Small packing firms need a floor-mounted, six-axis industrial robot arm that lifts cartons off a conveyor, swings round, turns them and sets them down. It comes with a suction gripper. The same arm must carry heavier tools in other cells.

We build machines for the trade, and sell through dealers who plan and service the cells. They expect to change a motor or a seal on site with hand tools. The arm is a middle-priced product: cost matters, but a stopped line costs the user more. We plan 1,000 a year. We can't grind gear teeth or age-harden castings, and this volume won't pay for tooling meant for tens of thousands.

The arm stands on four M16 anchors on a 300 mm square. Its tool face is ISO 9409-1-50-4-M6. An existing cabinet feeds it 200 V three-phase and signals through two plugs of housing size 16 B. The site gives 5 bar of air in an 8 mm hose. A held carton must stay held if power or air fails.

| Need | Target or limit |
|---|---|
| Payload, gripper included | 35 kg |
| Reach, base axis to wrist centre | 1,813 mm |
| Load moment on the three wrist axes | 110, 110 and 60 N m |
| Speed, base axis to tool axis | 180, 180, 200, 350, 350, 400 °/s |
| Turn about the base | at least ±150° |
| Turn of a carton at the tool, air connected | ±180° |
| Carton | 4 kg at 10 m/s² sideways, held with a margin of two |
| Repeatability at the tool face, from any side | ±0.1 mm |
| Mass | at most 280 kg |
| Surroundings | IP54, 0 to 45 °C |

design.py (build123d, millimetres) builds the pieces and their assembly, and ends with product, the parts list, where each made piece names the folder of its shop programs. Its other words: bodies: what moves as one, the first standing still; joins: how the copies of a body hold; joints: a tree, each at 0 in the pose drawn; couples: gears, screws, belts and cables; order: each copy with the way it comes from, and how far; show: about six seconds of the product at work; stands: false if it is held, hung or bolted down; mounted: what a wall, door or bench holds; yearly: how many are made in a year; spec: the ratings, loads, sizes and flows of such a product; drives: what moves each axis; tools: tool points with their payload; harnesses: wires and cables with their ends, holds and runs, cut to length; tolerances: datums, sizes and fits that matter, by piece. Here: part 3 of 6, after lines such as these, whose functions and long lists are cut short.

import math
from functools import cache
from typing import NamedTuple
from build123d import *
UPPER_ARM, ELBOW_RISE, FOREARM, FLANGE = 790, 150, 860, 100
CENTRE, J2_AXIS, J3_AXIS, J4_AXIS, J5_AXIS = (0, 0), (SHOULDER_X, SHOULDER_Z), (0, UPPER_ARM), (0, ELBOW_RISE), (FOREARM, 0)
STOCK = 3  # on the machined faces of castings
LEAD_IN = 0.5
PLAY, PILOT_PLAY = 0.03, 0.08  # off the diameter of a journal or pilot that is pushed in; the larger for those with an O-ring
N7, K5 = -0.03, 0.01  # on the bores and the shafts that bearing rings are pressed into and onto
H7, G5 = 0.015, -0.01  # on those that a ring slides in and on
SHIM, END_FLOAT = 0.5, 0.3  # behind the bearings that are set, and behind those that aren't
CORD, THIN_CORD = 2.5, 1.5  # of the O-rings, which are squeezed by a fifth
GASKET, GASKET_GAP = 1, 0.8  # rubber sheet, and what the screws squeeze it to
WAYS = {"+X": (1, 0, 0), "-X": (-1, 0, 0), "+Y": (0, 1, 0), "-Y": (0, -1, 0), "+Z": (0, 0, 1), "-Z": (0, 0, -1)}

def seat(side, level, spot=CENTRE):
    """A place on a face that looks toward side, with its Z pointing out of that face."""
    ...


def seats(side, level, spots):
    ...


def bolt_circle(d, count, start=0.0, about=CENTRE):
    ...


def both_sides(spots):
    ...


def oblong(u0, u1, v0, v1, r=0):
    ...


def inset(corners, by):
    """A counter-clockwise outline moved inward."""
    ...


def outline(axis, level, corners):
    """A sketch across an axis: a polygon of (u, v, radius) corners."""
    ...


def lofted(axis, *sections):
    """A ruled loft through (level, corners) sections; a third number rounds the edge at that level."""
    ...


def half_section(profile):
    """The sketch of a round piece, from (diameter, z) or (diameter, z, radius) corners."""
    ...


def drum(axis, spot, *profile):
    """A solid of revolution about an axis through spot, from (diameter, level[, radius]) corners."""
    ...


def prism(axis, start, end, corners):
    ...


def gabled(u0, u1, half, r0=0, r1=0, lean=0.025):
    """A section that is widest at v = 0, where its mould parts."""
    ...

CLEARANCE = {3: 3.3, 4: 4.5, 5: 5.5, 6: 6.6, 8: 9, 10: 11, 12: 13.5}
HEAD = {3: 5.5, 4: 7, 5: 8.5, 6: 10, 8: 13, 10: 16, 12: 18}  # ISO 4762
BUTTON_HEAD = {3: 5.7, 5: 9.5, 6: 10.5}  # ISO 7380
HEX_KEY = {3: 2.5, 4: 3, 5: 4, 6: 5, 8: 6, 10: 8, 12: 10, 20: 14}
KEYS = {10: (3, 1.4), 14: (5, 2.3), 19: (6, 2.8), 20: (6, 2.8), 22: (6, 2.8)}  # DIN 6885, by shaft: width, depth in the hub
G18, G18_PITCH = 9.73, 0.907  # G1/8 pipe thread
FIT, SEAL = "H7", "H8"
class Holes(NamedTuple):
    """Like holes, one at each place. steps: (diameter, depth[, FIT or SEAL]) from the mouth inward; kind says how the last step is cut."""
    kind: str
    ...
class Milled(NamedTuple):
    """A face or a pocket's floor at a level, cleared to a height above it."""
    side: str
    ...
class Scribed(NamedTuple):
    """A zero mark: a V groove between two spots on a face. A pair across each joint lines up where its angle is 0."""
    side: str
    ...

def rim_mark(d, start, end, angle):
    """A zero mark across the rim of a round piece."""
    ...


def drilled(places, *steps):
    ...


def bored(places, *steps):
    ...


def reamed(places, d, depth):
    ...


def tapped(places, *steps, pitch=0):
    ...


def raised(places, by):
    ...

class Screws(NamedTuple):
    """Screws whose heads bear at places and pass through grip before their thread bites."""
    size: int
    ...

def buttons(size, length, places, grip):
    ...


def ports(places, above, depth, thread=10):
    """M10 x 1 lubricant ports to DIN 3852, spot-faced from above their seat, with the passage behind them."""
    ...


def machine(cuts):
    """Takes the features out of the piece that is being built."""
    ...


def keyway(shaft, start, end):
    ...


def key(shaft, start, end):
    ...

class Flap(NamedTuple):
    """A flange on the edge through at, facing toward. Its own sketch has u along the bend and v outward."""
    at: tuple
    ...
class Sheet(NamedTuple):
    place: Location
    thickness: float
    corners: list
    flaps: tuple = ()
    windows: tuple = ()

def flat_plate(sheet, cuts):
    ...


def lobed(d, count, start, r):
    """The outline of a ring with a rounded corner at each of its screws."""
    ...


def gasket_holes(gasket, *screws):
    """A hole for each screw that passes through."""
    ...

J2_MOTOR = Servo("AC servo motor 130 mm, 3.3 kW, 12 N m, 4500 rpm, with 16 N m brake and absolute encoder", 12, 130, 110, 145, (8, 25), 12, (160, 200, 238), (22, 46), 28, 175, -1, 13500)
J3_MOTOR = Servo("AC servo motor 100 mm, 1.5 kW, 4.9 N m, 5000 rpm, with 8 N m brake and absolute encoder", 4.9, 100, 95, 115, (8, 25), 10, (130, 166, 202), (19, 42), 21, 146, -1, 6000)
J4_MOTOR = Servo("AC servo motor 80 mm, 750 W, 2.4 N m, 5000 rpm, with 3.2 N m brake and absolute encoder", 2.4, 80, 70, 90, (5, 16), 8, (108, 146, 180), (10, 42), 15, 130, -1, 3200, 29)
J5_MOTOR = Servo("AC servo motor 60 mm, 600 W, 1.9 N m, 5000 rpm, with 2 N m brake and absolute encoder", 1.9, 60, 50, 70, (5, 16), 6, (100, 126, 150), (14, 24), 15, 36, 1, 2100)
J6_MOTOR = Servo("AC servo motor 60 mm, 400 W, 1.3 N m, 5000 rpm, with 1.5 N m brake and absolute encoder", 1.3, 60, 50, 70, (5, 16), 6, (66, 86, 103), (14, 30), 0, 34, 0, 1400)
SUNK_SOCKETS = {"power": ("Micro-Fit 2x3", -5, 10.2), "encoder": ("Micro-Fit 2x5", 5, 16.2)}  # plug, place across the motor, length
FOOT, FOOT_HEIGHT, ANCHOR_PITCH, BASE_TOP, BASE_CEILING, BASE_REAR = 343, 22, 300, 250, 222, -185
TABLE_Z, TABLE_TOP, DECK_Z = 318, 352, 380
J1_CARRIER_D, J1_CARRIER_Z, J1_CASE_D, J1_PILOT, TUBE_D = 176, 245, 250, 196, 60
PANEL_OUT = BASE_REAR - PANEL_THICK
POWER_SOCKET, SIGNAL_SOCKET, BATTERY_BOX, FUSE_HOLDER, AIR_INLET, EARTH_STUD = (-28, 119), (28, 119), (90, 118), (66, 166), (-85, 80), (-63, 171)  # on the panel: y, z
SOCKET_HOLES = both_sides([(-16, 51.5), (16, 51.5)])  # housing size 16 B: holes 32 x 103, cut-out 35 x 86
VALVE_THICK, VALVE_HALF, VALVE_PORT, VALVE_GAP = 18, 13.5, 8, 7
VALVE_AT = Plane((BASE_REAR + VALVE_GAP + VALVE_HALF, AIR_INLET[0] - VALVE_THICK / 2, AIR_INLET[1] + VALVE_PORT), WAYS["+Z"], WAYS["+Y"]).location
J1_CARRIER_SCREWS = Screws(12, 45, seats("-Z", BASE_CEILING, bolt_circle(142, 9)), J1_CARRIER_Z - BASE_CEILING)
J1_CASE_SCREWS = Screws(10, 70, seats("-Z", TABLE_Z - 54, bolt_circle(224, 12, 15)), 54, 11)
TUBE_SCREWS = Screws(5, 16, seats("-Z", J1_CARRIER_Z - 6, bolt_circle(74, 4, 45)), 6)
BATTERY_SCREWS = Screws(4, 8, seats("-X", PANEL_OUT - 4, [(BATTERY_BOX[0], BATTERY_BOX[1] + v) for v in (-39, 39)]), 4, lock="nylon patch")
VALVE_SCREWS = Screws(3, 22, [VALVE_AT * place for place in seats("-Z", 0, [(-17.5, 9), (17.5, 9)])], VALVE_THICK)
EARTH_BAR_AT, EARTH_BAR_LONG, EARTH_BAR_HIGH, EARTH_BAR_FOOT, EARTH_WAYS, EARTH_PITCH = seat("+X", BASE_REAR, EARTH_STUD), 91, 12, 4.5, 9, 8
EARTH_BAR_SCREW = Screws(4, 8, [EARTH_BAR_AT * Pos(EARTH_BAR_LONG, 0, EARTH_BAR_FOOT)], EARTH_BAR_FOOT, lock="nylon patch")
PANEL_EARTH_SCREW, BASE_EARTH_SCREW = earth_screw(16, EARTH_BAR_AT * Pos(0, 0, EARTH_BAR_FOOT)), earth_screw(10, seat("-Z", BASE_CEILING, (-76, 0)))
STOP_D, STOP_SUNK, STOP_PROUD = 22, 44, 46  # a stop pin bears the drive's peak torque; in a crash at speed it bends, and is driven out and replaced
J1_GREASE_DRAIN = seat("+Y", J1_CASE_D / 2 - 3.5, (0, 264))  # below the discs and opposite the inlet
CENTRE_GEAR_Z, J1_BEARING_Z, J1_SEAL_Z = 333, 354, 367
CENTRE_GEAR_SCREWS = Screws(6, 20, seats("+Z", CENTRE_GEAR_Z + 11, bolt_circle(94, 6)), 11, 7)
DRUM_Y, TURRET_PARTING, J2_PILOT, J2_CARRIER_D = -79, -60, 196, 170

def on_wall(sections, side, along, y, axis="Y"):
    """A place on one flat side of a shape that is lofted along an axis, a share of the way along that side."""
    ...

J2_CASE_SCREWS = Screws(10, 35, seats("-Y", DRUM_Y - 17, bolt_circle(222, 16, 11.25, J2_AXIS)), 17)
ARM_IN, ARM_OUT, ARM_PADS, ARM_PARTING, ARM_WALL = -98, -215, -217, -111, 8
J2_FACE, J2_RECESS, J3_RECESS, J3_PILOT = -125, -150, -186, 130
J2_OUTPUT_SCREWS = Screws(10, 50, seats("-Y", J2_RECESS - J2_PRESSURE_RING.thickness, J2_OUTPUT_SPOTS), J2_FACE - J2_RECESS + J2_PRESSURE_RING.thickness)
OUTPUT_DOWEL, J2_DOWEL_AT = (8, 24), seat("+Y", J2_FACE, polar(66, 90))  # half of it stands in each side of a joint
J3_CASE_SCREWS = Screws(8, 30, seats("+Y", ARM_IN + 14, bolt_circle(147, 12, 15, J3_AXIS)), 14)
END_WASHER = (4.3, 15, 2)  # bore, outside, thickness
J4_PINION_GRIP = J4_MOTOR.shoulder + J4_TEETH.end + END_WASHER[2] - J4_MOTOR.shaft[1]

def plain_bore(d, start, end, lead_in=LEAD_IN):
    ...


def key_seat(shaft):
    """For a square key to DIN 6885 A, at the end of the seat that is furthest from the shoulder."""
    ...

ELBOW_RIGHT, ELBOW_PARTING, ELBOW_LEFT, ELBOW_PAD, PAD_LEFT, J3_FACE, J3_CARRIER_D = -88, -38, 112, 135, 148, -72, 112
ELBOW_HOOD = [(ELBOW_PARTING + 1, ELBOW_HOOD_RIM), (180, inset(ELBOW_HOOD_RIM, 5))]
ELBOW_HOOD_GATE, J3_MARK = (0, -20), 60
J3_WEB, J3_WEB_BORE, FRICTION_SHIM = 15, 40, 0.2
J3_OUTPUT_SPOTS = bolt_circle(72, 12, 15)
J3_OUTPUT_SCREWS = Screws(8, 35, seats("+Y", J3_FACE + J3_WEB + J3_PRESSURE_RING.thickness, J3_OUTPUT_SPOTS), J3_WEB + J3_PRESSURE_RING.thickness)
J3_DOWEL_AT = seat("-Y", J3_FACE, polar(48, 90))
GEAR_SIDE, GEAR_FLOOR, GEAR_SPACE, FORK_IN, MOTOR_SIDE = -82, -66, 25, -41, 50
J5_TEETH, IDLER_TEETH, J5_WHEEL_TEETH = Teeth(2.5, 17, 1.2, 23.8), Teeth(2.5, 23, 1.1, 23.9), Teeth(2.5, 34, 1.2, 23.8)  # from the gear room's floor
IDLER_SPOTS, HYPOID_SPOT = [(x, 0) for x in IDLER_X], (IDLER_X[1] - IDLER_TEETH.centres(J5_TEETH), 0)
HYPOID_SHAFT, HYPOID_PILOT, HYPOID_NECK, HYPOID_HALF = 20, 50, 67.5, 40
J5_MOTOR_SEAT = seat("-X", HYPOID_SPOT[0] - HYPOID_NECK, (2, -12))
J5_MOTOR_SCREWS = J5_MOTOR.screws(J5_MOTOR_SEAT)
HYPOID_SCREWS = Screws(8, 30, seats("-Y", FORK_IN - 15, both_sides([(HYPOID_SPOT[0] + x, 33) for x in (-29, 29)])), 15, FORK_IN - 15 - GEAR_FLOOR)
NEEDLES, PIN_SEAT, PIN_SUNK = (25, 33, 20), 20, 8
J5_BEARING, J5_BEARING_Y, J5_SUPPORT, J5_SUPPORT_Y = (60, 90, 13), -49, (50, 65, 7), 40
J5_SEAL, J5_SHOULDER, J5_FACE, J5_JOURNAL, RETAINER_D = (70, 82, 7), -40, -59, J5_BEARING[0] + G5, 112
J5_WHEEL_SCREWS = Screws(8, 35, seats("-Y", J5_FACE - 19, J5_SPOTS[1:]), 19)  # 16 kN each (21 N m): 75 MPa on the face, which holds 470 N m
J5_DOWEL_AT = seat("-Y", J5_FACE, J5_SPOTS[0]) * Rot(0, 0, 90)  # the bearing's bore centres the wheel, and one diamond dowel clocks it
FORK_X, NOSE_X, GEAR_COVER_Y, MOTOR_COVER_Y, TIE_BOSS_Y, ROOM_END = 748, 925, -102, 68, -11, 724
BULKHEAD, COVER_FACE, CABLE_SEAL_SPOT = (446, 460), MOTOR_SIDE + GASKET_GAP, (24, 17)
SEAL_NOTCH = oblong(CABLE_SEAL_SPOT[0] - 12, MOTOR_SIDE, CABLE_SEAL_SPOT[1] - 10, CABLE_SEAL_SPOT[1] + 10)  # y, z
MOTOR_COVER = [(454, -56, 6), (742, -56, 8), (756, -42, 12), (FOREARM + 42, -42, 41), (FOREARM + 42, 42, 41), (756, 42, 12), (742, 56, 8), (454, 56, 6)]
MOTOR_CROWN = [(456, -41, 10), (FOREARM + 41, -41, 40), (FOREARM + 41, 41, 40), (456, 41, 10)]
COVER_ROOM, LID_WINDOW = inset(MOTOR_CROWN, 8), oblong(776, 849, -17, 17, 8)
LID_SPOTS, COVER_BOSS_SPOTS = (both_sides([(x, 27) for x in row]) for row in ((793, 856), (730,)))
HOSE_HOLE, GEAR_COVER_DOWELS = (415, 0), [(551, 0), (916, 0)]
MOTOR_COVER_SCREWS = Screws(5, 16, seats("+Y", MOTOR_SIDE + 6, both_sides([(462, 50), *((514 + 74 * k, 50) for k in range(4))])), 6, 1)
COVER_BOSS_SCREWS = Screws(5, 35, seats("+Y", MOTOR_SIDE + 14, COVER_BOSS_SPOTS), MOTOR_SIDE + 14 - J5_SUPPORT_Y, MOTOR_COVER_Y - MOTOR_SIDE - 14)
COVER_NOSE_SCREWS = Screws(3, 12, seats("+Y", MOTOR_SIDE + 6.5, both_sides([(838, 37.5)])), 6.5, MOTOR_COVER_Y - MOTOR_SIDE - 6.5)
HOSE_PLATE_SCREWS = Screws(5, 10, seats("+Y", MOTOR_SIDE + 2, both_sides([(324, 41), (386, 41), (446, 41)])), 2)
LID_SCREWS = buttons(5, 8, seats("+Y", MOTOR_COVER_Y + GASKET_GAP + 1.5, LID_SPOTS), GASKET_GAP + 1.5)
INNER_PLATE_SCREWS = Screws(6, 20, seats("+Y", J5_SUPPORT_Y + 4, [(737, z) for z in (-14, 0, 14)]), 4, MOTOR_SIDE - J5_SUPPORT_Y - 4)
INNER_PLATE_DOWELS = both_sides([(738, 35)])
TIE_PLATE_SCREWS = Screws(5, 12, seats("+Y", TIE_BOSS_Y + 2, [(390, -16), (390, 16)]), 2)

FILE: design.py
MOTOR_COVER_CUTS = [Milled("-Y", COVER_FACE, oblong(440, 920, -70, 70)), MOTOR_COVER_SCREWS.clear(), COVER_BOSS_SCREWS.clear(14), COVER_NOSE_SCREWS.clear(), LID_SCREWS.thread()]
COVER_BOSSES = [oblong(x - 6, x + 6, *sorted((math.copysign(21, z), math.copysign(38.5, z))), 2) for x, z in COVER_BOSS_SPOTS]


@cache
def forearm_cover_form():
    bay = oblong(COVER_ROOM[0][0] + 2, 760, -31, 31, 4)
    with BuildPart() as form:
        add(lofted("Y", (COVER_FACE - STOCK, MOTOR_COVER), (MOTOR_SIDE + 7, inset(MOTOR_COVER, 0.3))))
        add(lofted("Y", (MOTOR_SIDE, MOTOR_CROWN), (MOTOR_COVER_Y, inset(MOTOR_CROWN, 2), 6)))
        add(lofted("Y", (COVER_FACE - STOCK, COVER_ROOM), (MOTOR_COVER_Y - 6, inset(COVER_ROOM, 0.6))), mode=Mode.SUBTRACT)
        add(lofted("Y", (MOTOR_COVER_Y - 6, bay), (MOTOR_COVER_Y - 4.5, inset(bay, 1.5))), mode=Mode.SUBTRACT)
        add(lofted("Y", (MOTOR_SIDE, inset(LID_WINDOW, -1)), (MOTOR_COVER_Y + 1, LID_WINDOW)), mode=Mode.SUBTRACT)
        for boss in COVER_BOSSES:
            add(lofted("Y", (COVER_FACE - STOCK, boss), (MOTOR_COVER_Y - 4, inset(boss, -0.6))))
    return form.part


def make_forearm_cover():
    with BuildPart() as cover:
        add(forearm_cover_form())
        machine(MOTOR_COVER_CUTS)
    return cover.part


HOSE_GROMMET, HOSE_GROMMET_AT = (35, 28), seat("+Y", MOTOR_SIDE + 2, HOSE_HOLE)  # hole, bore
HOSE_PLATE = Sheet(seat("-Y", MOTOR_SIDE + 2), 2, oblong(315, 453, -49, 49, 6))
HOSE_PLATE_CUTS = [HOSE_PLATE_SCREWS.clear(), drilled([HOSE_GROMMET_AT], (HOSE_GROMMET[0], 3)), drilled(seats("+Y", MOTOR_SIDE + 2, both_sides([(370, 8), (443, 8)])), (4, 3))]  # the small holes drain the hose's way
COVER_GASKET = Sheet(seat("-Y", MOTOR_SIDE + GASKET), GASKET, MOTOR_COVER,
                     windows=[[COVER_ROOM[0], (723, -33, 2), (723, -21, 2), (737, -21, 2), (737, -33, 2), *COVER_ROOM[1:3], (737, 33, 2), (737, 21, 2), (723, 21, 2), (723, 33, 2), COVER_ROOM[3]]])
COVER_GASKET_CUTS = gasket_holes(COVER_GASKET, MOTOR_COVER_SCREWS, COVER_BOSS_SCREWS, COVER_NOSE_SCREWS)
WRIST_LID = Sheet(seat("-Y", MOTOR_COVER_Y + GASKET_GAP + 1.5), 1.5, oblong(768, 864, -34, 34, 6))
WRIST_LID_CUTS = [LID_SCREWS.clear()]
LID_GASKET = Sheet(seat("-Y", MOTOR_COVER_Y + GASKET), GASKET, WRIST_LID.corners, windows=[LID_WINDOW])
LID_GASKET_CUTS = gasket_holes(LID_GASKET, LID_SCREWS)
WRIST_BUNDLE, WRIST_CLIP_AT = 6.5, seat("+Y", MOTOR_SIDE, (820, 26))
WRIST_CLIP_SCREW = buttons(3, 6, [WRIST_CLIP_AT * Pos(0, 8, 2)], 2)
# The inner plate is faced on both sides from thicker stock, and lies level with the forearm's face within 0.05, as the cover's gasket seals across both.
INNER_PLATE = Sheet(seat("-Y", MOTOR_SIDE + 1), 12, [(ROOM_END, -44, 1), (FORK_X + 4, -44, 4), *MOTOR_COVER[2:6], (FORK_X + 4, 44, 4), (ROOM_END, 44, 1)])
INNER_PLATE_CUTS = [*(Milled(side, level, oblong(ROOM_END - 10, NOSE_X, -55, 55)) for side, level in (("-Y", J5_SUPPORT_Y), ("+Y", MOTOR_SIDE))),
                    bored([seat("-Y", J5_SUPPORT_Y, J5_AXIS)], (J5_SUPPORT[1] + H7, J5_SUPPORT[2] + 1, FIT), (57, 11)), reamed(seats("-Y", J5_SUPPORT_Y, INNER_PLATE_DOWELS), 8, 12),
                    INNER_PLATE_SCREWS.clear(), drilled(seats("+Y", MOTOR_SIDE, COVER_BOSS_SPOTS), (CLEARANCE[5], 11)), COVER_NOSE_SCREWS.thread(), WRIST_CLIP_SCREW.thread(),
                    Scribed("+X", MOTOR_COVER[3][0], (J5_SUPPORT_Y - 2, 0), (MOTOR_SIDE + 2, 0))]
TIE_PLATE = Sheet(seat("-Y", TIE_BOSS_Y + 2), 2, [(381, -24, 3), (398, -24, 3), (398, 9, 0), (401, 9, 0), (401, 25, 0), (381, 25, 3)],
                  [Flap((401, CABLE_SEAL_SPOT[1]), 0, 16, -90, 20, [Flap((0, 20), 90, 16, 90, 26)])])
TIE_PLATE_CUTS = [TIE_PLATE_SCREWS.clear()]


def make_hose_plate():
    return flat_plate(HOSE_PLATE, HOSE_PLATE_CUTS)


def make_forearm_cover_gasket():
    return flat_plate(COVER_GASKET, COVER_GASKET_CUTS)


def make_wrist_lid_gasket():
    return flat_plate(LID_GASKET, LID_GASKET_CUTS)


def make_wrist_lid():
    return flat_plate(WRIST_LID, WRIST_LID_CUTS)


def make_wrist_inner_plate():
    return flat_plate(INNER_PLATE, INNER_PLATE_CUTS)


def make_forearm_tie_plate():
    return flat_plate(TIE_PLATE, TIE_PLATE_CUTS)


# ---------------------------------------------------------------- wrist and tool flange; X runs along J6
WRIST_FRONT, WRIST_REAR, WRIST_TOP, WRIST_HALF, WRIST_DEEP, J6_MOTOR_X, J6_PILOT, J6_OUTPUT_X = 44, -72, -88, 38, 44, 28, 56, 88
WRIST_BOSS_Y, J6_MOTOR_SEAT, CAP_DOME = J5_SUPPORT_Y + J5_SUPPORT[2], seat("-X", J6_MOTOR_X), 140
J6_CASE_SCREWS = Screws(5, 45, seats("+X", WRIST_FRONT + 36, bolt_circle(67, 8, 22.5)), 36, 6)
CAP_SCREWS = Screws(4, 16, seats("-X", WRIST_REAR - 5, both_sides([(-11, 38), (11, 38)])), 5 + GASKET_GAP, WRIST_REAR - 5 - WRIST_TOP)
CABLE_PLATE_TIE = (8, -11)  # x, z
CABLE_PLATE = Sheet(seat("-Y", WRIST_BOSS_Y + 1.5), 1.5, lobed(56, 12, 0, 20),
                    windows=[oblong(-15, 3, -11, 11, 3), *(oblong(CABLE_PLATE_TIE[0] - 2, CABLE_PLATE_TIE[0] + 2, CABLE_PLATE_TIE[1] + z - 1.1, CABLE_PLATE_TIE[1] + z + 1.1, 0.8) for z in (-4, 4))])
CABLE_PLATE_SCREWS = buttons(3, 8, seats("+Y", WRIST_BOSS_Y + 1.5, bolt_circle(42, 3)), 1.5)
CABLE_PLATE_CUTS = [CABLE_PLATE_SCREWS.clear()]
WRIST_CUTS = [
    Milled("+X", WRIST_FRONT, oblong(-55, 55, -55, 55)),
    bored([seat("+X", WRIST_FRONT)], (J6_PILOT, 4, FIT), (J6_MOTOR.pilot, 20, FIT)),
    J6_CASE_SCREWS.thread(),
    tapped(seats("+X", WRIST_FRONT, bolt_circle(J6_MOTOR.circle, 4, 45)), (5, 21)),
    Milled("-X", WRIST_REAR + GASKET_GAP, oblong(-55, 55, -55, 55)),
    Milled("-X", J6_MOTOR_X, oblong(-31, 31, -31, 31, 10.5), 4),
    Holes("ramp", [J6_MOTOR_SEAT], ((J6_MOTOR.pilot, 1.2),)),  # the motor and its O-ring come in from the rear
    CAP_SCREWS.thread(),
    Milled("-Y", J5_FACE, oblong(-40, 40, -40, 40)),
    Holes("spigot", [seat("-Y", J5_FACE)], ((J5_JOURNAL, J5_SHOULDER - J5_FACE), (80, 0))),
    J5_WHEEL_SCREWS.thread(),
    reamed([J5_DOWEL_AT], 8, 12.5),
    Milled("+Y", WRIST_BOSS_Y, oblong(-35, 35, -35, 35)),
    Holes("spigot", [seat("+Y", WRIST_BOSS_Y)], ((J5_SUPPORT[0] + K5, J5_SUPPORT[2]), (64, 0))),
    bored([seat("+Y", WRIST_BOSS_Y)], (34, 18)),  # the way to the motor's socket
    CABLE_PLATE_SCREWS.thread(),
]


def wrist_section(deep, r):
    return [(v, u, radius) for u, v, radius in reversed(gabled(-deep, deep, WRIST_HALF, r, r))]


@cache
def wrist_housing_form():
    with BuildPart() as form:
        add(lofted("X", (WRIST_REAR - 5, wrist_section(WRIST_DEEP, 23)), (20, wrist_section(WRIST_DEEP, 23)), (WRIST_FRONT + 5, wrist_section(WRIST_DEEP + 3, 26))))
        add(prism("Z", -60, 60, gabled(WRIST_REAR - 2.7, WRIST_FRONT + 3.5, 50)), mode=Mode.INTERSECT)
        add(drum("Y", CENTRE, (64, J5_FACE - STOCK), (65.5, J5_SHOULDER - 2), (71, J5_SHOULDER - 2), (73, -12)))
        add(drum("Y", CENTRE, (56, 18), (54, WRIST_BOSS_Y + STOCK)))
    return form.part


def wrist_housing_cores():
    return [prism("X", WRIST_REAR - 12, J6_MOTOR_X - 2.5, oblong(-32.5, 32.5, -32.5, 32.5, 11)) + drum("X", CENTRE, (44, 0), (44, WRIST_FRONT + 12))]


def make_wrist_housing():
    with BuildPart() as housing:
        add(wrist_housing_form())
        add(wrist_housing_cores(), mode=Mode.SUBTRACT)
        machine(WRIST_CUTS)
    return housing.part


CAP_RIM = oblong(-WRIST_HALF, WRIST_HALF, -WRIST_DEEP, WRIST_DEEP, 23)
CAP_CUTS = [Milled("+X", WRIST_REAR, oblong(-50, 50, -55, 55)), CAP_SCREWS.clear()]
CAP_GASKET = Sheet(seat("+X", WRIST_REAR), GASKET, CAP_RIM, windows=[oblong(-32.5, 32.5, -32.5, 32.5, 12)])
CAP_GASKET_CUTS = gasket_holes(CAP_GASKET, CAP_SCREWS)


@cache
def wrist_cap_form():
    room = oblong(-31, 31, -31, 31, 16)
    with BuildPart() as form:
        add(lofted("X", (WRIST_REAR + STOCK, CAP_RIM), (WRIST_TOP - 1, inset(CAP_RIM, 0.6))))
        add(drum("Y", (WRIST_TOP + CAP_DOME, 0), (2 * CAP_DOME, -50), (2 * CAP_DOME, 50)), mode=Mode.INTERSECT)
        fillet(form.faces().sort_by(Axis.X)[0].edges(), 4)
        add(lofted("X", (WRIST_REAR + STOCK, room), (WRIST_TOP + 9, inset(room, 1), 3)), mode=Mode.SUBTRACT)
    return form.part


def make_wrist_cap_gasket():
    return flat_plate(CAP_GASKET, CAP_GASKET_CUTS)


def make_wrist_cable_plate():
    return flat_plate(CABLE_PLATE, CABLE_PLATE_CUTS)


def make_wrist_cap():
    with BuildPart() as cap:
        add(wrist_cap_form())
        machine(CAP_CUTS)
    return cap.part


# The tool face is ISO 9409-1-50-4-M6: 63 h8 rim, 31.5 H7 recess, four M6 and a 6 H7 pin hole on a circle of 50.
TOOL_RIM, TOOL_RECESS, TOOL_CIRCLE = 63, 31.5, 50
FLANGE_AT, TOOL_DOWEL = seat("+X", FLANGE), (0, TOOL_CIRCLE / 2)
FLANGE_SCREWS = Screws(5, 16, seats("+X", J6_OUTPUT_X + 6.5, bolt_circle(46, 8, 22.5)), 6.5, 5.5)  # 9.3 kN each (8 N m) on a bare, degreased face, which holds 255 N m
FLANGE_DOWEL, FLANGE_DOWEL_AT = (6, 12), seat("-X", J6_OUTPUT_X, (0, -22))  # it clocks the flange on the reducer
GRIPPER_SCREWS = Screws(6, 16, seats("+X", FLANGE + 7, bolt_circle(TOOL_CIRCLE, 4, 45)), 7, 7)
FLANGE_OUT = [(29, -15), (30 - PLAY, -14.5), (30 - PLAY, J6_OUTPUT_X - FLANGE), (TOOL_RIM, J6_OUTPUT_X - FLANGE), (TOOL_RIM, -LEAD_IN), (TOOL_RIM - 1, 0)]
FLANGE_BORE = [(20, -15), (20, -6), (TOOL_RECESS, -6), (TOOL_RECESS, -LEAD_IN), (TOOL_RECESS + 1, 0)]
FLANGE_CUTS = [cut.within(FLANGE_AT) for cut in (FLANGE_SCREWS.clear(), tapped(raised(GRIPPER_SCREWS.places, -7), (6, 14)), reamed([seat("+X", FLANGE, TOOL_DOWEL)], 6, 9), reamed([FLANGE_DOWEL_AT], 6, 7))]
FLANGE_MARK = Scribed("+X", TOOL_RIM / 2, (0, J6_OUTPUT_X - FLANGE - 1), (0, -6))


def make_tool_flange():
    with BuildPart() as flange:
        revolve(half_section(FLANGE_OUT + FLANGE_BORE[::-1]), Axis.Z)
        machine([*FLANGE_CUTS, FLANGE_MARK])
    return flange.part


# ---------------------------------------------------------------- suction gripper
POST, POST_START, PLATE_X, PLATE_THICK, STEM_LENGTH, CUP_PITCH, DISTRIBUTOR_DEEP = 25, 114, 215, 6, 17, 130, 22
CUP_SPOTS, POST_SPOTS = bolt_circle(CUP_PITCH * math.sqrt(2), 4, 45), both_sides([(-6.5, 6.5), (6.5, 6.5)])
POST_TOP_SCREWS = Screws(5, 20, seats("-X", POST_START - 10, POST_SPOTS), 10, 8)
POST_FOOT_SCREWS = Screws(5, 16, seats("+X", PLATE_X + PLATE_THICK, POST_SPOTS), PLATE_THICK)
DISTRIBUTOR_SCREWS = Screws(4, 30, seats("-Z", -POST / 2 - DISTRIBUTOR_DEEP, [(185, 0), (196, 0)]), DISTRIBUTOR_DEEP)
ADAPTER_OUT = [(TOOL_RECESS - 1, -4), (TOOL_RECESS - PLAY, -3.5), (TOOL_RECESS - PLAY, 0), (TOOL_RIM + 1, 0), (TOOL_RIM + 1, POST_START - FLANGE - 1), (TOOL_RIM - 1, POST_START - FLANGE)]
ADAPTER_CUTS = [cut.within(FLANGE_AT) for cut in (GRIPPER_SCREWS.clear(), POST_TOP_SCREWS.clear(), drilled([seat("-X", FLANGE, TOOL_DOWEL)], (6.1, 10)))]
POST_CUTS = [POST_TOP_SCREWS.thread(), POST_FOOT_SCREWS.thread(), DISTRIBUTOR_SCREWS.thread(),
             *(Milled(side, sum(WAYS[side]) * (POST / 2 - 2), oblong(POST_START - 6, PLATE_X + 6, -2.5, 2.5, 2.4), 2) for side in ("+Y", "-Y", "+Z"))]
NARROW_SPOTS = bolt_circle(74 * math.sqrt(2), 4, 45)  # the cups move here for carton tops under 182 mm wide
CUP_PLATE = Sheet(seat("+X", PLATE_X), PLATE_THICK, oblong(-80, 80, -80, 80, 15))
CUP_PLATE_CUTS = [POST_FOOT_SCREWS.clear(), drilled(seats("-X", PLATE_X, CUP_SPOTS + NARROW_SPOTS), (10.2, PLATE_THICK + 1))]
STEM_OUT = [(19, 0), (20, LEAD_IN), (20, STEM_LENGTH - LEAD_IN), (19, STEM_LENGTH)]
STEM_CUTS = [tapped([seat("+Z", STEM_LENGTH)], (G18, STEM_LENGTH + 2), pitch=G18_PITCH)]


def make_gripper_adapter():
    with BuildPart() as adapter:
        revolve(half_section([(0, ADAPTER_OUT[0][1]), *ADAPTER_OUT, (0, ADAPTER_OUT[-1][1])]), Axis.Z)
        machine(ADAPTER_CUTS)
    return adapter.part


def make_gripper_post():
    with BuildPart() as post:
        extrude(outline("X", POST_START, oblong(-POST / 2, POST / 2, -POST / 2, POST / 2)), PLATE_X - POST_START, dir=WAYS["+X"])
        machine(POST_CUTS)
    return post.part


def make_cup_plate():
    return flat_plate(CUP_PLATE, CUP_PLATE_CUTS)


def make_cup_stem():
    with BuildPart() as stem:
        revolve(half_section([(0, 0), *STEM_OUT, (0, STEM_LENGTH)]), Axis.Z)
        machine(STEM_CUTS)
    return stem.part


# ---------------------------------------------------------------- bought parts
def turned(*profile, less=(), cuts=()):
    with BuildPart() as part:
        revolve(half_section(profile), Axis.Z)
        for solid in less:
            add(solid, mode=Mode.SUBTRACT)
        machine(cuts)
    return part.part


def hexagon(flats, start, end):
    return prism("Z", start, end, [(*spot, 0) for spot in bolt_circle(flats / math.cos(math.pi / 6), 6)])


@cache
def make_screw(standard, size, length):
    shank = [(0, -length), (size - 1.2, -length), (size, 0.6 - length), (size, 0)]
    if standard == "ISO7380":
        head = BUTTON_HEAD[size]
        return turned(*shank, (head, 0), (head, 0.4), (0.8 * head, 0.45 * size, size / 3), (0.46 * head, 0.55 * size), (0, 0.55 * size), less=[hexagon(round(0.65 * size), 0.15 * size, size)])
    return turned(*shank, (HEAD[size], 0), (HEAD[size], 0.9 * size), (0.9 * HEAD[size], size), (0, size), less=[hexagon(HEX_KEY[size], 0.45 * size, size)])


def make_nut(size, flats, height):
    with BuildPart() as nut:
        add(hexagon(flats, 0, height))
        Hole(size / 2)
    return nut.part


def make_set_screw():
    return turned((0, -6), (3.8, -6), (5, -5.4), (5, 0), (0, 0), less=[hexagon(2.5, -2.3, 0)])


def make_dowel(d, length):
    return turned((0, 0), (d - 1.2, 0), (d, 0.6), (d, length - 0.6), (d - 1.2, length), (0, length))


def make_diamond_dowel(d, length):
    """Its free half is relieved toward the pilot and away from it, so that it only clocks the joint; its hole may lie 0.1 nearer or further."""
    shank, lands = d + 0.02, d - 0.05
    with BuildPart() as dowel:
        revolve(half_section([(0, 0), (d - 1.2, 0), (shank, 0.6), (shank, length / 2), (lands, length / 2), (lands, length - 0.6), (d - 1.2, length), (0, length)]), Axis.Z)
        for side in (1, -1):
            add(prism("Z", length / 2, length, [(x, side * y, 0) for x, y in ((-d / 2, d / 8), (0, 3 * d / 8), (d / 2, d / 8), (d / 2, d), (-d / 2, d))]), mode=Mode.SUBTRACT)
    return dowel.part


def make_wheel_key(shaft):
    width = KEYS[shaft.wheel_seat][0]
    with BuildPart() as parallel_key:
        extrude(outline("X", key_seat(shaft).level, oblong((PLAY - width) / 2, (width - PLAY) / 2, 0.05, shaft.key_length - 0.05, width / 2 - 0.05)), width, dir=WAYS["+X"])
    return parallel_key.part


def make_plug():
    return turned((0, -8), (9, -8), (10, -7.5), (10, 0), (14, 0), (14, 2.5), (13, 3), (0, 3), less=[hexagon(5, -2, 3)])


def make_taper_plug():
    return turned((0, -8), (9, -8), (10, -7.5), (10, 0), (0, 0), less=[hexagon(5, -4, 0)])


def make_sight_glass():
    with BuildPart() as glass:
        add([drum("Z", CENTRE, (16, -8), (16, 0), (22, 0), (22, 2)), hexagon(19, 2, 7)])
        add([drum("Z", CENTRE, (11, -8), (11, 3)), drum("Z", CENTRE, (13, 6), (13, 7))], mode=Mode.SUBTRACT)
    return glass.part


def make_eye_bolt():
    with BuildPart() as bolt:
        revolve(half_section([(0, -13), (8, -13), (8, 0), (20, 0), (20, 3), (14, 7), (0, 7)]), Axis.Z)
        with Locations((0, 0, 19)):
            Torus(14, 4, rotation=(0, 90, 0))
    return bolt.part


def make_buffer(d, height, stud, length):
    return turned((0, -length), (stud, -length), (stud, 0), (d, 0), (d, height, d / 8), (d / 2, height), (d / 2, height - 3), (0, height - 3), less=[hexagon(HEX_KEY[stud], height - 10, height)])


def make_stop_sleeve():
    bore = STOP_D - 0.5
    return turned((bore, 4), (STOP_D + 10, 4, 1), (STOP_D + 10, STOP_PROUD - 2, 1), (bore, STOP_PROUD - 2))


def make_o_ring(bore, cord):
    with BuildPart() as ring:
        Torus((bore + cord) / 2, cord / 2)
    return ring.part


def make_shaft_seal(bore, outside, width):
    return turned((bore + 2, 0), (outside, 0), (outside, width), (outside - 3, width), (outside - 3, 1.5), (bore + 5, 1.5), (bore + 5, 0.8 * width), (bore + 2, 0.8 * width), (bore, 0.6 * width), (bore, 0.5 * width))


def make_shim(bore, outside):
    return turned(*oblong(bore, outside - 0.2, 0, SHIM))


def make_friction_shim():
    with BuildPart() as shim:
        add(drum("Y", CENTRE, (J3_CARRIER_D - 1, J3_FACE), (J3_CARRIER_D - 1, J3_FACE + FRICTION_SHIM)))
        machine([bored([seat("-Y", J3_FACE)], (J3_WEB_BORE, 1)), bored([J3_DOWEL_AT, *seats("-Y", J3_FACE, J3_OUTPUT_SPOTS)], (CLEARANCE[8], 1))])
    return shim.part


def make_grommet(hole, bore, panel=2, lip=2.2):
    rim = hole + 7
    return turned((bore, -panel - lip, 0.4), (rim, -panel - lip, 0.9), (rim, -panel), (hole, -panel), (hole, 0), (rim, 0), (rim, lip, 0.9), (bore, lip, 0.4))

def make_bearing_ring(bore, outside, width, outer, rollers=False):
    """One ring of a bearing; its crossed rollers or its balls, two rows in a wide one, are drawn with the inner ring."""
    middle, section = (bore + outside) / 2, (outside - bore) / 2
    rolling, mode = 0.28 * section + 0.08 * outer, Mode.SUBTRACT if outer else Mode.ADD
    with BuildPart() as ring:
        if outer:
            revolve(half_section([(middle + 0.36 * section, 0), (outside - 0.6, 0), (outside, 0.3), (outside, width - 0.3), (outside - 0.6, width), (middle + 0.36 * section, width)]), Axis.Z)
        else:
            revolve(half_section([*plain_bore(bore, 0, width, 0.3), (middle - 0.36 * section, width), (middle - 0.36 * section, 0)]), Axis.Z)
        if rollers:
            revolve(half_section([(middle + 2 * u, width / 2 + v) for u, v in bolt_circle(2 * rolling, 4)]), Axis.Z, mode=mode)
        else:
            with Locations(*((0, 0, share * width) for share in ((0.27, 0.73) if width > 1.3 * section else (0.5,)))):
                Torus(middle / 2, rolling, mode=mode)
    return ring.part


def make_needle_cage():
    bore, outside, width = NEEDLES
    return turned(*plain_bore(outside, 0, width, -1), *plain_bore(bore, 0, width, 1)[::-1])


def make_thrust_washer():
    return turned(*oblong(NEEDLES[0] + 0.1, 42, 0, 1))


def make_end_washer():
    bore, outside, thickness = END_WASHER
    return turned(*oblong(bore, outside, 0, thickness))


def motor_section(motor):
    half, cut = motor.square / 2, (motor.circle / 2 - HEAD[motor.screw[0]] / 2 - 1.5) * math.sqrt(2) - motor.square / 2
    return [(u, v, 3) for u, v in ((half, -cut), (half, cut), (cut, half), (-cut, half), (-half, cut), (-half, -cut), (-cut, -half), (cut, -half))]


def make_motor_stator(motor):
    half, end, bore = motor.square / 2, motor.ends[0], motor.shaft[0] + 3.1
    with BuildPart() as stator:
        extrude(outline("Z", 0, oblong(-half, half, -half, half)), motor.flange)
        Cylinder(motor.circle / 2 + 0.85 * motor.screw[0], 2 * motor.flange, mode=Mode.INTERSECT)
        extrude(outline("Z", motor.flange, motor_section(motor)), end - motor.flange)
        add(drum("Z", CENTRE, *grooved(motor.pilot, 0, -4.8, THIN_CORD)))
        add(drum("Z", CENTRE, (bore, -5), (bore, 14), (1.1 * half + 1.2, 14), (1.1 * half + 1.2, end - 10), (bore, end - 10), (bore, end)), mode=Mode.SUBTRACT)
        machine([motor.screws(Location()).clear()])
        if motor.plug:
            back = motor.mouth - 20 * motor.facing
            add(prism("Z", motor.mouth, back, oblong(half, half + motor.plug + 0.5, -motor.plug - 3, motor.plug + 3, 2)))
            add(prism("Z", min(motor.mouth, end) - 20, motor.mouth, oblong(half, half + 2, -5, 5)))
        else:
            for _, aside, length in SUNK_SOCKETS.values():
                add(prism("Z", motor.mouth - length / 2, motor.mouth + length / 2, oblong(half - 6, half, aside - 3.6, aside + 3.6)), mode=Mode.SUBTRACT)
    return stator.part


def make_motor_brake(motor):
    start, end, _ = motor.ends
    with BuildPart() as brake:
        extrude(outline("Z", start, motor_section(motor)), end - start)
        add(drum("Z", CENTRE, (0.7 * motor.square + 2, start), (0.7 * motor.square + 2, start + 5.6), (motor.shaft[0] + 5, start + 5.6), (motor.shaft[0] + 5, end)), mode=Mode.SUBTRACT)
    return brake.part


def make_motor_encoder(motor):
    (_, start, end), d = motor.ends, motor.cap
    return turned((d - 5, start), (d, start), (d - 2, end, 4), (0, end), (0, end - 2), (d - 8, end - 2), (d - 8, start + 9.6), (d - 5, start + 9.6))


def make_motor_board(motor):
    """The encoder's board: read head below; counter, line driver and backup capacitor above."""
    under = motor.ends[1] + 8
    with BuildPart() as board:
        add(drum("Z", CENTRE, (motor.cap - 5, under), (motor.cap - 5, under + 1.6)))
        add(prism("Z", under - 1.5, under, oblong(13, 20, -4, 4)))
        add([prism("Z", under + 1.6, under + 3.1, chip) for chip in (oblong(-6, 6, -6, 6), oblong(-17, -12, -2, 2))])
        add(drum("Z", (0, 14), (9, under + 1.6), (9, under + 6)))
    return board.part


DRAW_SCREWS = {motor: Screws(size, length, [seat("-Z", -motor.shaft[1] - grip)], grip, sunk)  # each draws a gear against the end or the shoulder of its motor's shaft
               for motor, size, length, grip, sunk in ((J2_MOTOR, 8, 30, 18, 8), (J3_MOTOR, 6, 70, 61, 7), (J4_MOTOR, 4, 12, J4_PINION_GRIP, 0), (J6_MOTOR, 5, 25, 17, 5))}


def make_motor_rotor(motor):
    """Shaft with its key, magnets, brake disc and code disc."""
    (d, length), (stator, brake, _) = motor.shaft, motor.ends
    shaft, core, disc = d + 3, 0.55 * motor.square, 0.7 * motor.square
    with BuildPart() as rotor:
        add(drum("Z", CENTRE, (d - 1, -length), (d, LEAD_IN - length), (d, -motor.shoulder), (shaft, -motor.shoulder), (shaft, 16), (core, 16), (core, stator - 12), (shaft, stator - 12), (shaft, stator + 0.3), (disc, stator + 0.3),
                 (disc, stator + 5.3), (shaft, stator + 5.3), (shaft, brake + 4), (40, brake + 4), (40, brake + 6)))
        add(key(d, 1 - length, min(-motor.shoulder - 1, 1.6 * d - length)))
        if motor in DRAW_SCREWS:
            machine([DRAW_SCREWS[motor].thread()])
    return rotor.part


def grooved(d, start, end, cord=CORD):
    """A pilot from its shoulder to its end, with an O-ring groove."""
    way, middle, floor = math.copysign(1, end - start), start + math.copysign(1.6 * cord, end - start), d - 1.6 * cord
    skin, near, far = d - PILOT_PLAY, middle - 0.7 * way * cord, middle + 0.7 * way * cord
    return [(skin, start), (skin, near), (floor, near), (floor, far), (skin, far), (skin, end - way * LEAD_IN), (d - 1, end)]


def reducer_input(motor):
    """The input gear that comes with a reducer, in the motor's frame. It slides onto the keyed shaft."""
    (d, shaft), screw = motor.shaft, DRAW_SCREWS[motor]
    end = -shaft - screw.grip - screw.sunk
    return turned((d + PLAY, -8), (d + 14, -8), (d + 14, -shaft - 5), (d + 4, -shaft - 5), (d + 4, end), (0, end), (0, -shaft), (d + PLAY, -shaft), less=[keyway(d, -shaft, -8)], cuts=[screw.clear()])


# Each cycloidal reducer carries its joint on two opposed rows of balls; discs, cranks, pins and lip seals aren't drawn.
J1_RATIO, J2_RATIO, J3_RATIO, HYPOID_RATIO, J6_RATIO = 36.75, 150, 150, 40, 63
REDUCER_RATED = {"J1": 980, "J2": 1600, "J3": 600, "J6": 78}  # N m
J2_CASE_AT, J2_CARRIER_AT = seat("+Y", 0, J2_AXIS), seat("+Y", 0)
J3_CASE_AT, J3_CARRIER_AT = seat("+Y", 0, J3_AXIS), seat("+Y", 0)
J6_AT = seat("+X", 0)
MAIN_BEARINGS = {"J1": (J1_CARRIER_D + 4, 20, (266, 306)), "J2": (J2_CARRIER_D, 12, (-86, -40)), "J3": (J3_CARRIER_D, 9, (-92, -140)), "J5": (31, 7, (-13, -25)), "J6": (55, 4, (54, 68))}  # pitch circle, ball, levels


def ball_rows(joint, play=0.04):
    circle, ball, levels = MAIN_BEARINGS[joint]
    return [Pos(0, 0, level) * Solid.make_torus(circle / 2, (ball + play) / 2) for level in levels]


def make_main_bearing(joint):
    """One row of balls in its cage, drawn as a ring."""
    circle, ball, _ = MAIN_BEARINGS[joint]
    return make_o_ring(circle - ball, ball)


def make_j1_reducer_case():
    return turned((J1_CARRIER_D + 0.2, BASE_TOP + 3), (J1_CASE_D - 2, BASE_TOP + 3), (J1_CASE_D, BASE_TOP + 4), (J1_CASE_D, TABLE_Z), *grooved(J1_PILOT, TABLE_Z, TABLE_Z + 8),
                  (J1_CARRIER_D + 0.2, TABLE_Z + 8), less=[*ball_rows("J1", 0), rim_mark(J1_CASE_D, BASE_TOP, TABLE_Z, -90)], cuts=[J1_CASE_SCREWS.clear(), *ports([J1_GREASE_DRAIN], 4, 30)])


def make_j1_reducer_carrier():
    return turned((TUBE_D + PLAY, J1_CARRIER_Z), (J1_CARRIER_D - 1, J1_CARRIER_Z), (J1_CARRIER_D - PILOT_PLAY, J1_CARRIER_Z + LEAD_IN), (J1_CARRIER_D - PILOT_PLAY, 320), (84.2, 320), (84.2, 290), (TUBE_D + PLAY, 290),
                  less=ball_rows("J1"), cuts=[J1_CARRIER_SCREWS.thread(), TUBE_SCREWS.thread()])


def make_j1_reducer_input():
    return turned((63, 291), (84, 291), (84, 321), (106, 321), (106, CENTRE_GEAR_Z), (70 - PLAY, CENTRE_GEAR_Z), (70 - PLAY, CENTRE_GEAR_Z + 3), (63, CENTRE_GEAR_Z + 3), cuts=[CENTRE_GEAR_SCREWS.thread()])


def make_j2_reducer_case():
    return turned((J2_CARRIER_D + 0.2, DRUM_Y - 17), (256, DRUM_Y - 17), (256, DRUM_Y), *grooved(J2_PILOT, DRUM_Y, -28), (J2_CARRIER_D + 0.2, -28),
                  less=[*ball_rows("J2", 0), rim_mark(256, DRUM_Y - 17, DRUM_Y, 0)], cuts=[J2_CASE_SCREWS.clear().within(J2_CASE_AT)])


def make_j2_reducer_carrier():
    return turned((8, J2_FACE), *grooved(J2_CARRIER_D, J2_FACE + 12, J2_FACE)[::-1], (J2_CARRIER_D - PILOT_PLAY, -30), (38, -30), (38, -53), (26.4, -53), (26.4, -74), (8, -74),
                  less=ball_rows("J2"), cuts=[cut.within(J2_CARRIER_AT) for cut in (J2_OUTPUT_SCREWS.thread(), reamed([J2_DOWEL_AT * Rot(180, 0, 0)], 8, 14))])


def make_j3_reducer_case():
    return turned((J3_CARRIER_D + 0.2, ARM_IN + 14), (164, ARM_IN + 14), (164, ARM_IN), *grooved(J3_PILOT, ARM_IN, -150), (J3_CARRIER_D + 0.2, -150),
                  less=[*ball_rows("J3", 0), rim_mark(164, ARM_IN, ARM_IN + 14, -J3_MARK)], cuts=[J3_CASE_SCREWS.clear().within(J3_CASE_AT)])


def make_j3_reducer_carrier():
    return turned((23.4, -148), (J3_CARRIER_D - PILOT_PLAY, -148), *grooved(J3_CARRIER_D, J3_FACE - 5, J3_FACE, THIN_CORD), (35, J3_FACE), (35, -84), (23.4, -84),
                  less=ball_rows("J3"), cuts=[cut.within(J3_CARRIER_AT) for cut in (J3_OUTPUT_SCREWS.thread(), reamed([J3_DOWEL_AT * Rot(180, 0, 0)], 8, 13))])


def make_j6_reducer_case():
    """Its one zero mark meets the inner plate's for J5, and the tool flange's for J6."""
    foot, end = WRIST_FRONT + 8, J6_OUTPUT_X - 2
    with BuildPart() as case:
        add(drum("Z", CENTRE, (J6_PILOT - PLAY, WRIST_FRONT - 3), (J6_PILOT - PLAY, WRIST_FRONT), (78, WRIST_FRONT), (78, end)))
        add(prism("Z", WRIST_FRONT, foot, oblong(-WRIST_HALF, WRIST_HALF, -WRIST_DEEP - 2, WRIST_DEEP + 2, 26)))
        add([drum("Z", spot, (8, foot), (8, end)) for spot in bolt_circle(83, 8)[1:]], mode=Mode.SUBTRACT)
        add([drum("Z", CENTRE, (28.4, WRIST_FRONT - 3), (28.4, 48), (55.2, 48), (55.2, end)), *ball_rows("J6", 0), rim_mark(78, WRIST_FRONT, end, 0)], mode=Mode.SUBTRACT)
        machine([J6_CASE_SCREWS.clear().within(J6_AT)])
    return case.part


def make_j6_reducer_output():
    return turned((29, 48.5), (55, 48.5), (55, J6_OUTPUT_X), (30, J6_OUTPUT_X), (30, 84), (0, 84), (0, 81), (18.4, 81), (18.4, 66), (29, 66),
                  less=ball_rows("J6"), cuts=[cut.within(J6_AT) for cut in (FLANGE_SCREWS.thread(), reamed([FLANGE_DOWEL_AT * Rot(180, 0, 0)], 6, 7))])


COUPLER_X, HYPOID_BACK = 664, 32
COUPLER_SCREWS = Screws(4, 8, seats("+Y", HYPOID_BACK + 2, both_sides([(COUPLER_X, 27)])), 2)


def make_hypoid_case():
    x, end = HYPOID_SPOT[0], FORK_IN - 21
    with BuildPart() as case:
        add(prism("Y", FORK_IN, HYPOID_BACK, oblong(x - HYPOID_HALF, x + HYPOID_HALF, -41, 41, 12)))
        add(prism("X", x - HYPOID_NECK, x - 30, oblong(-28, HYPOID_BACK, -42, 18, 3)))
        add(drum("Y", HYPOID_SPOT, (HYPOID_PILOT - 1, end), (HYPOID_PILOT + G5, end + LEAD_IN), (HYPOID_PILOT + G5, FORK_IN)))
        add(drum("Y", HYPOID_SPOT, (25.1, end), (25.1, -24), (72, -24), (72, 16), (15.1, 16), (15.1, 26)), mode=Mode.SUBTRACT)
        add([J5_MOTOR_SEAT * room for room in (drum("Z", CENTRE, (J5_MOTOR.pilot, 0), (J5_MOTOR.pilot, -5), (31.2, -5), (31.2, -32), (21.2, -32), (21.2, -50)), *ball_rows("J5", 0))], mode=Mode.SUBTRACT)
        machine([HYPOID_SCREWS.thread(), J5_MOTOR_SCREWS.thread(), COUPLER_SCREWS.thread()])
    return case.part


def make_hypoid_pinion():
    """Its own preloaded bearings take the thrust of the mesh; the motor's keyed shaft ends clear of the bottom of its bore."""
    d, shaft = J5_MOTOR.shaft
    return turned((d + 1, -7.5), (31, -7.5), (31, -31), (21, -31), (21, -45.5), (12, -51.5), (0, -51.5), (0, -shaft - 2), (d + PLAY, -shaft - 2), (d + PLAY, -8), less=[keyway(d, -shaft - 2, -7.5), *ball_rows("J5")])


def make_hypoid_ring():
    """Ring gear and output shaft, in the frame of the pinion that they carry."""
    with BuildPart() as ring:
        add(drum("Z", CENTRE, (15, -91), (15, -57), (70, -57), (70, -43), (25, -43), (25, J5_TEETH.start), (HYPOID_SHAFT, J5_TEETH.start), (HYPOID_SHAFT, 23), (HYPOID_SHAFT - 1, 23.5)))
        add(key(HYPOID_SHAFT, 1.5, 23))
    return ring.part


def make_cable_seal():
    """It opens along a slit to take the bundle, and slides sideways into the bulkhead's notch."""
    with BuildPart() as seal:
        add(prism("X", *BULKHEAD, SEAL_NOTCH))
        for x, lip in zip(BULKHEAD, (-2, 2)):
            add(prism("X", x, x + lip, [(min(y, MOTOR_SIDE), z, 0) for y, z, _ in inset(SEAL_NOTCH, -2)]))
        add(drum("X", CABLE_SEAL_SPOT, (12.5, BULKHEAD[0] - 2), (12.5, BULKHEAD[1] + 2)), mode=Mode.SUBTRACT)
    return seal.part


def make_wrist_clip():
    with BuildPart() as clip:
        add([prism("Z", 0, 2, oblong(-4, 4, 0, 12)), drum("X", (0, WRIST_BUNDLE / 2 + 1), (WRIST_BUNDLE + 1.9, -4), (WRIST_BUNDLE + 1.9, 4))])
        add(drum("X", (0, WRIST_BUNDLE / 2 + 1), (WRIST_BUNDLE, -4), (WRIST_BUNDLE, 4)), mode=Mode.SUBTRACT)
        machine([WRIST_CLIP_SCREW.clear().within(WRIST_CLIP_AT)])
    return clip.part


def make_wrist_coupler():
    with BuildPart() as coupler:
        add(prism("Y", HYPOID_BACK, HYPOID_BACK + 2, oblong(COUPLER_X - 10, COUPLER_X + 10, -32, 32, 3)))
        add(prism("Y", HYPOID_BACK + 2, HYPOID_BACK + 22, oblong(COUPLER_X - 10, COUPLER_X + 10, -20, 20, 1)))
        machine([COUPLER_SCREWS.clear()])
    return coupler.part


HOSE_GUIDE_AT = seat("+Y", MOTOR_COVER_Y, (762, 0))
HOSE_OVER_MOUNT = 9  # the hose runs along the X of its two tie mounts and its saddle
MOUNT_FOOT = oblong(-9.5, 9.5, -9.5, 9.5, 2)
HOOD_MOUNT_AT = on_wall(ELBOW_HOOD, -1, 0.78, 140) * Rot(0, 0, 195)
HOSE_SADDLE_AT = on_wall(ELBOW_HOOD, -1, 0.13, 50) * Rot(0, 0, 135)  # it keeps the hose off the lower edge of J4's motor cover
FOREARM_MOUNT_AT = seat("+Y", MOTOR_COVER_Y, (495, 0))


def make_hose_guide():
    """The hose slides and turns in its eye; a tie passes through its foot."""
    with BuildPart() as guide:
        extrude(outline("Z", 0, oblong(-5, 5, -6, 6, 1)), 4.5)
        add(drum("X", (0, 13.5), (21, -3), (21, 3)))
        add(drum("X", (0, 13.5), (15, -3), (15, 3)), mode=Mode.SUBTRACT)
        add(prism("Y", -7, 7, oblong(-2.5, 2.5, 1.2, 2.7)), mode=Mode.SUBTRACT)
    return guide.part


def make_hose_guide_tie():
    """It goes round the forearm's left cheek."""
    inner = J5_SUPPORT_Y - MOTOR_COVER_Y
    cheek = [(-42.05, inner, 0), (42.05, inner, 0), (42.05, -11, 0), (39, 0, 5), (6.5, 1.2, 0), (-6.5, 1.2, 0), (-39, 0, 5), (-42.05, -11, 0)]
    with BuildPart() as tie:
        add(prism("X", -2.4, 2.4, inset(cheek, -1.3)))
        add(prism("X", -2.4, 2.4, cheek), mode=Mode.SUBTRACT)
    return tie.part


def make_hose_tie_mount():
    with BuildPart() as mount:
        extrude(outline("Z", 0, MOUNT_FOOT), 1.5)
        extrude(outline("Z", 1.5, oblong(-5, 5, -3, 3, 1)), 3.5)
        add(prism("Y", -4, 4, oblong(-3, 3, 1.5, 3.6)), mode=Mode.SUBTRACT)
    return mount.part


def make_hose_saddle():
    """The hose turns in its eye, so the whole length between the ties takes J4's twist."""
    with BuildPart() as saddle:
        extrude(outline("Z", 0, MOUNT_FOOT), 1.5)
        add(drum("X", (0, HOSE_OVER_MOUNT), (17, -2.5), (17, 2.5)))
        add(drum("X", (0, HOSE_OVER_MOUNT), (13, -2.5), (13, 2.5)), mode=Mode.SUBTRACT)
    return saddle.part


def make_panel_socket():
    with BuildPart() as socket:
        extrude(outline("Z", 0, oblong(-21.5, 21.5, -56.5, 56.5, 4)), 4)
        extrude(outline("Z", 4, oblong(-21, 21, -46.5, 46.5, 4)), 24)
        extrude(outline("Z", -4, oblong(-17, 17, -42, 42, 3)), 4)
        extrude(outline("Z", 14, oblong(-18, 18, -43, 43, 2)), 14, mode=Mode.SUBTRACT)
        machine([drilled(seats("+Z", 4, SOCKET_HOLES), (CLEARANCE[4], 5))])
    return socket.part


def make_earth_bar():
    """A bridge on two feet; its terminals and their clamping screws aren't drawn."""
    with BuildPart() as bar:
        extrude(outline("Z", 0, oblong(-6, EARTH_BAR_LONG + 6, -5, 5, 1)), EARTH_BAR_FOOT)
        extrude(outline("Z", 0, oblong(7, EARTH_BAR_LONG - 7, -5, 5)), EARTH_BAR_HIGH)
        extrude(outline("Z", 0, oblong(11, EARTH_BAR_LONG - 11, -5, 5)), 2, mode=Mode.SUBTRACT)
        machine([screw.clear(EARTH_BAR_FOOT).within(EARTH_BAR_AT) for screw in (PANEL_EARTH_SCREW, EARTH_BAR_SCREW)])
    return bar.part


CELL_SPOTS, CELL_D, CELL_LENGTH = bolt_circle(40, 4, 45), 26.2, 50  # IEC LR14
BATTERY_AT = seat("-X", PANEL_OUT, BATTERY_BOX)
BATTERY_LID_SCREW = Screws(4, 16, [BATTERY_AT * Pos(0, 0, CELL_LENGTH + 10)], 6, lock="nylon patch")


def make_battery_box():
    with BuildPart() as box:
        extrude(outline("Z", 0, oblong(-32, 32, -32, 32, 12)), CELL_LENGTH + 4)
        extrude(outline("Z", 0, oblong(-10, 10, -45, 45, 5)), 4)
        machine([bored(seats("+Z", CELL_LENGTH + 4, CELL_SPOTS), (CELL_D + 0.4, CELL_LENGTH)), BATTERY_SCREWS.clear().within(BATTERY_AT), BATTERY_LID_SCREW.thread().within(BATTERY_AT)])
    return box.part


def make_battery_lid():
    with BuildPart() as lid:
        extrude(outline("Z", CELL_LENGTH + 4, oblong(-32, 32, -32, 32, 12)), 6)
        machine([BATTERY_LID_SCREW.clear().within(BATTERY_AT)])
    return lid.part


def make_cell():
    return turned((0, 0), (CELL_D, 0), (CELL_D, CELL_LENGTH - 1.5), (7, CELL_LENGTH - 1.5), (7, CELL_LENGTH), (0, CELL_LENGTH))


FUSE_AT, FUSE_DEEP = seat("-X", PANEL_OUT, FUSE_HOLDER), 32


def make_fuse_holder():
    """The fuse comes out with the slotted cap."""
    return turned((0, -FUSE_DEEP), (10, -FUSE_DEEP), (10, -11), (12, -11), (12, 0), (15, 0), (15, 2.5), (11, 2.5), (11, 8, 1), (0, 8), less=[prism("Z", 6.5, 8, oblong(-6, 6, -0.6, 0.6))])


VALVE_PORTS = [seat("-Y", -VALVE_HALF, (-VALVE_PORT, VALVE_THICK / 2)), seat("+Y", VALVE_HALF, (0, VALVE_THICK / 2)), seat("-Y", -VALVE_HALF, (VALVE_PORT, VALVE_THICK / 2))]
VALVE_SUPPLY, VALVE_OUTLET, VALVE_EXHAUST = (VALVE_AT * port for port in VALVE_PORTS)
VALVE_SOCKET, ELBOW_MOUTH = seat("+Y", 40, (64, VALVE_THICK / 2)), seat("+X", 23.5, (0, 15))


def make_ejector():
    """The nozzle joins the supply to the exhaust and draws from the outlet; the seats of its valves aren't drawn."""
    with BuildPart() as body:
        add(prism("X", -27, 44, oblong(-VALVE_HALF, VALVE_HALF, 0, VALVE_THICK, 1)))
        add([drum("X", (-6, VALVE_THICK / 2), (4, -VALVE_PORT), (4, VALVE_PORT)), drum("Y", (0, VALVE_THICK / 2), (3.5, -6), (3.5, 6))], mode=Mode.SUBTRACT)
        machine([bored(VALVE_PORTS, (G18, 10)), VALVE_SCREWS.clear().within(VALVE_AT)])
    return body.part


def make_ejector_head():
    """Both solenoids and the vacuum switch, behind one M12 socket."""
    with BuildPart() as head:
        extrude(outline("Z", 0.2, oblong(44, 80, -VALVE_HALF, 30, 2)), VALVE_THICK - 0.4)
        add(VALVE_SOCKET * drum("Z", CENTRE, (12, -10), (12, 0)))
    return head.part


def make_valve_elbow():
    with BuildPart() as elbow:
        add([drum("Z", CENTRE, (G18, -6), (G18, 0), (12.5, 0), (12.5, 5), (14.5, 5), (14.5, 15)), hexagon(13, 0, 5)])
        add(ELBOW_MOUTH * drum("Z", CENTRE, (9, -31.5), (15, -30.9), (15, -2.5), (12, -2.5), (12, 0)))
        add([drum("Z", CENTRE, (5.6, -6), (5.6, 15)), ELBOW_MOUTH * drum("Z", CENTRE, (6, -27), (6, 0))], mode=Mode.SUBTRACT)
    return elbow.part
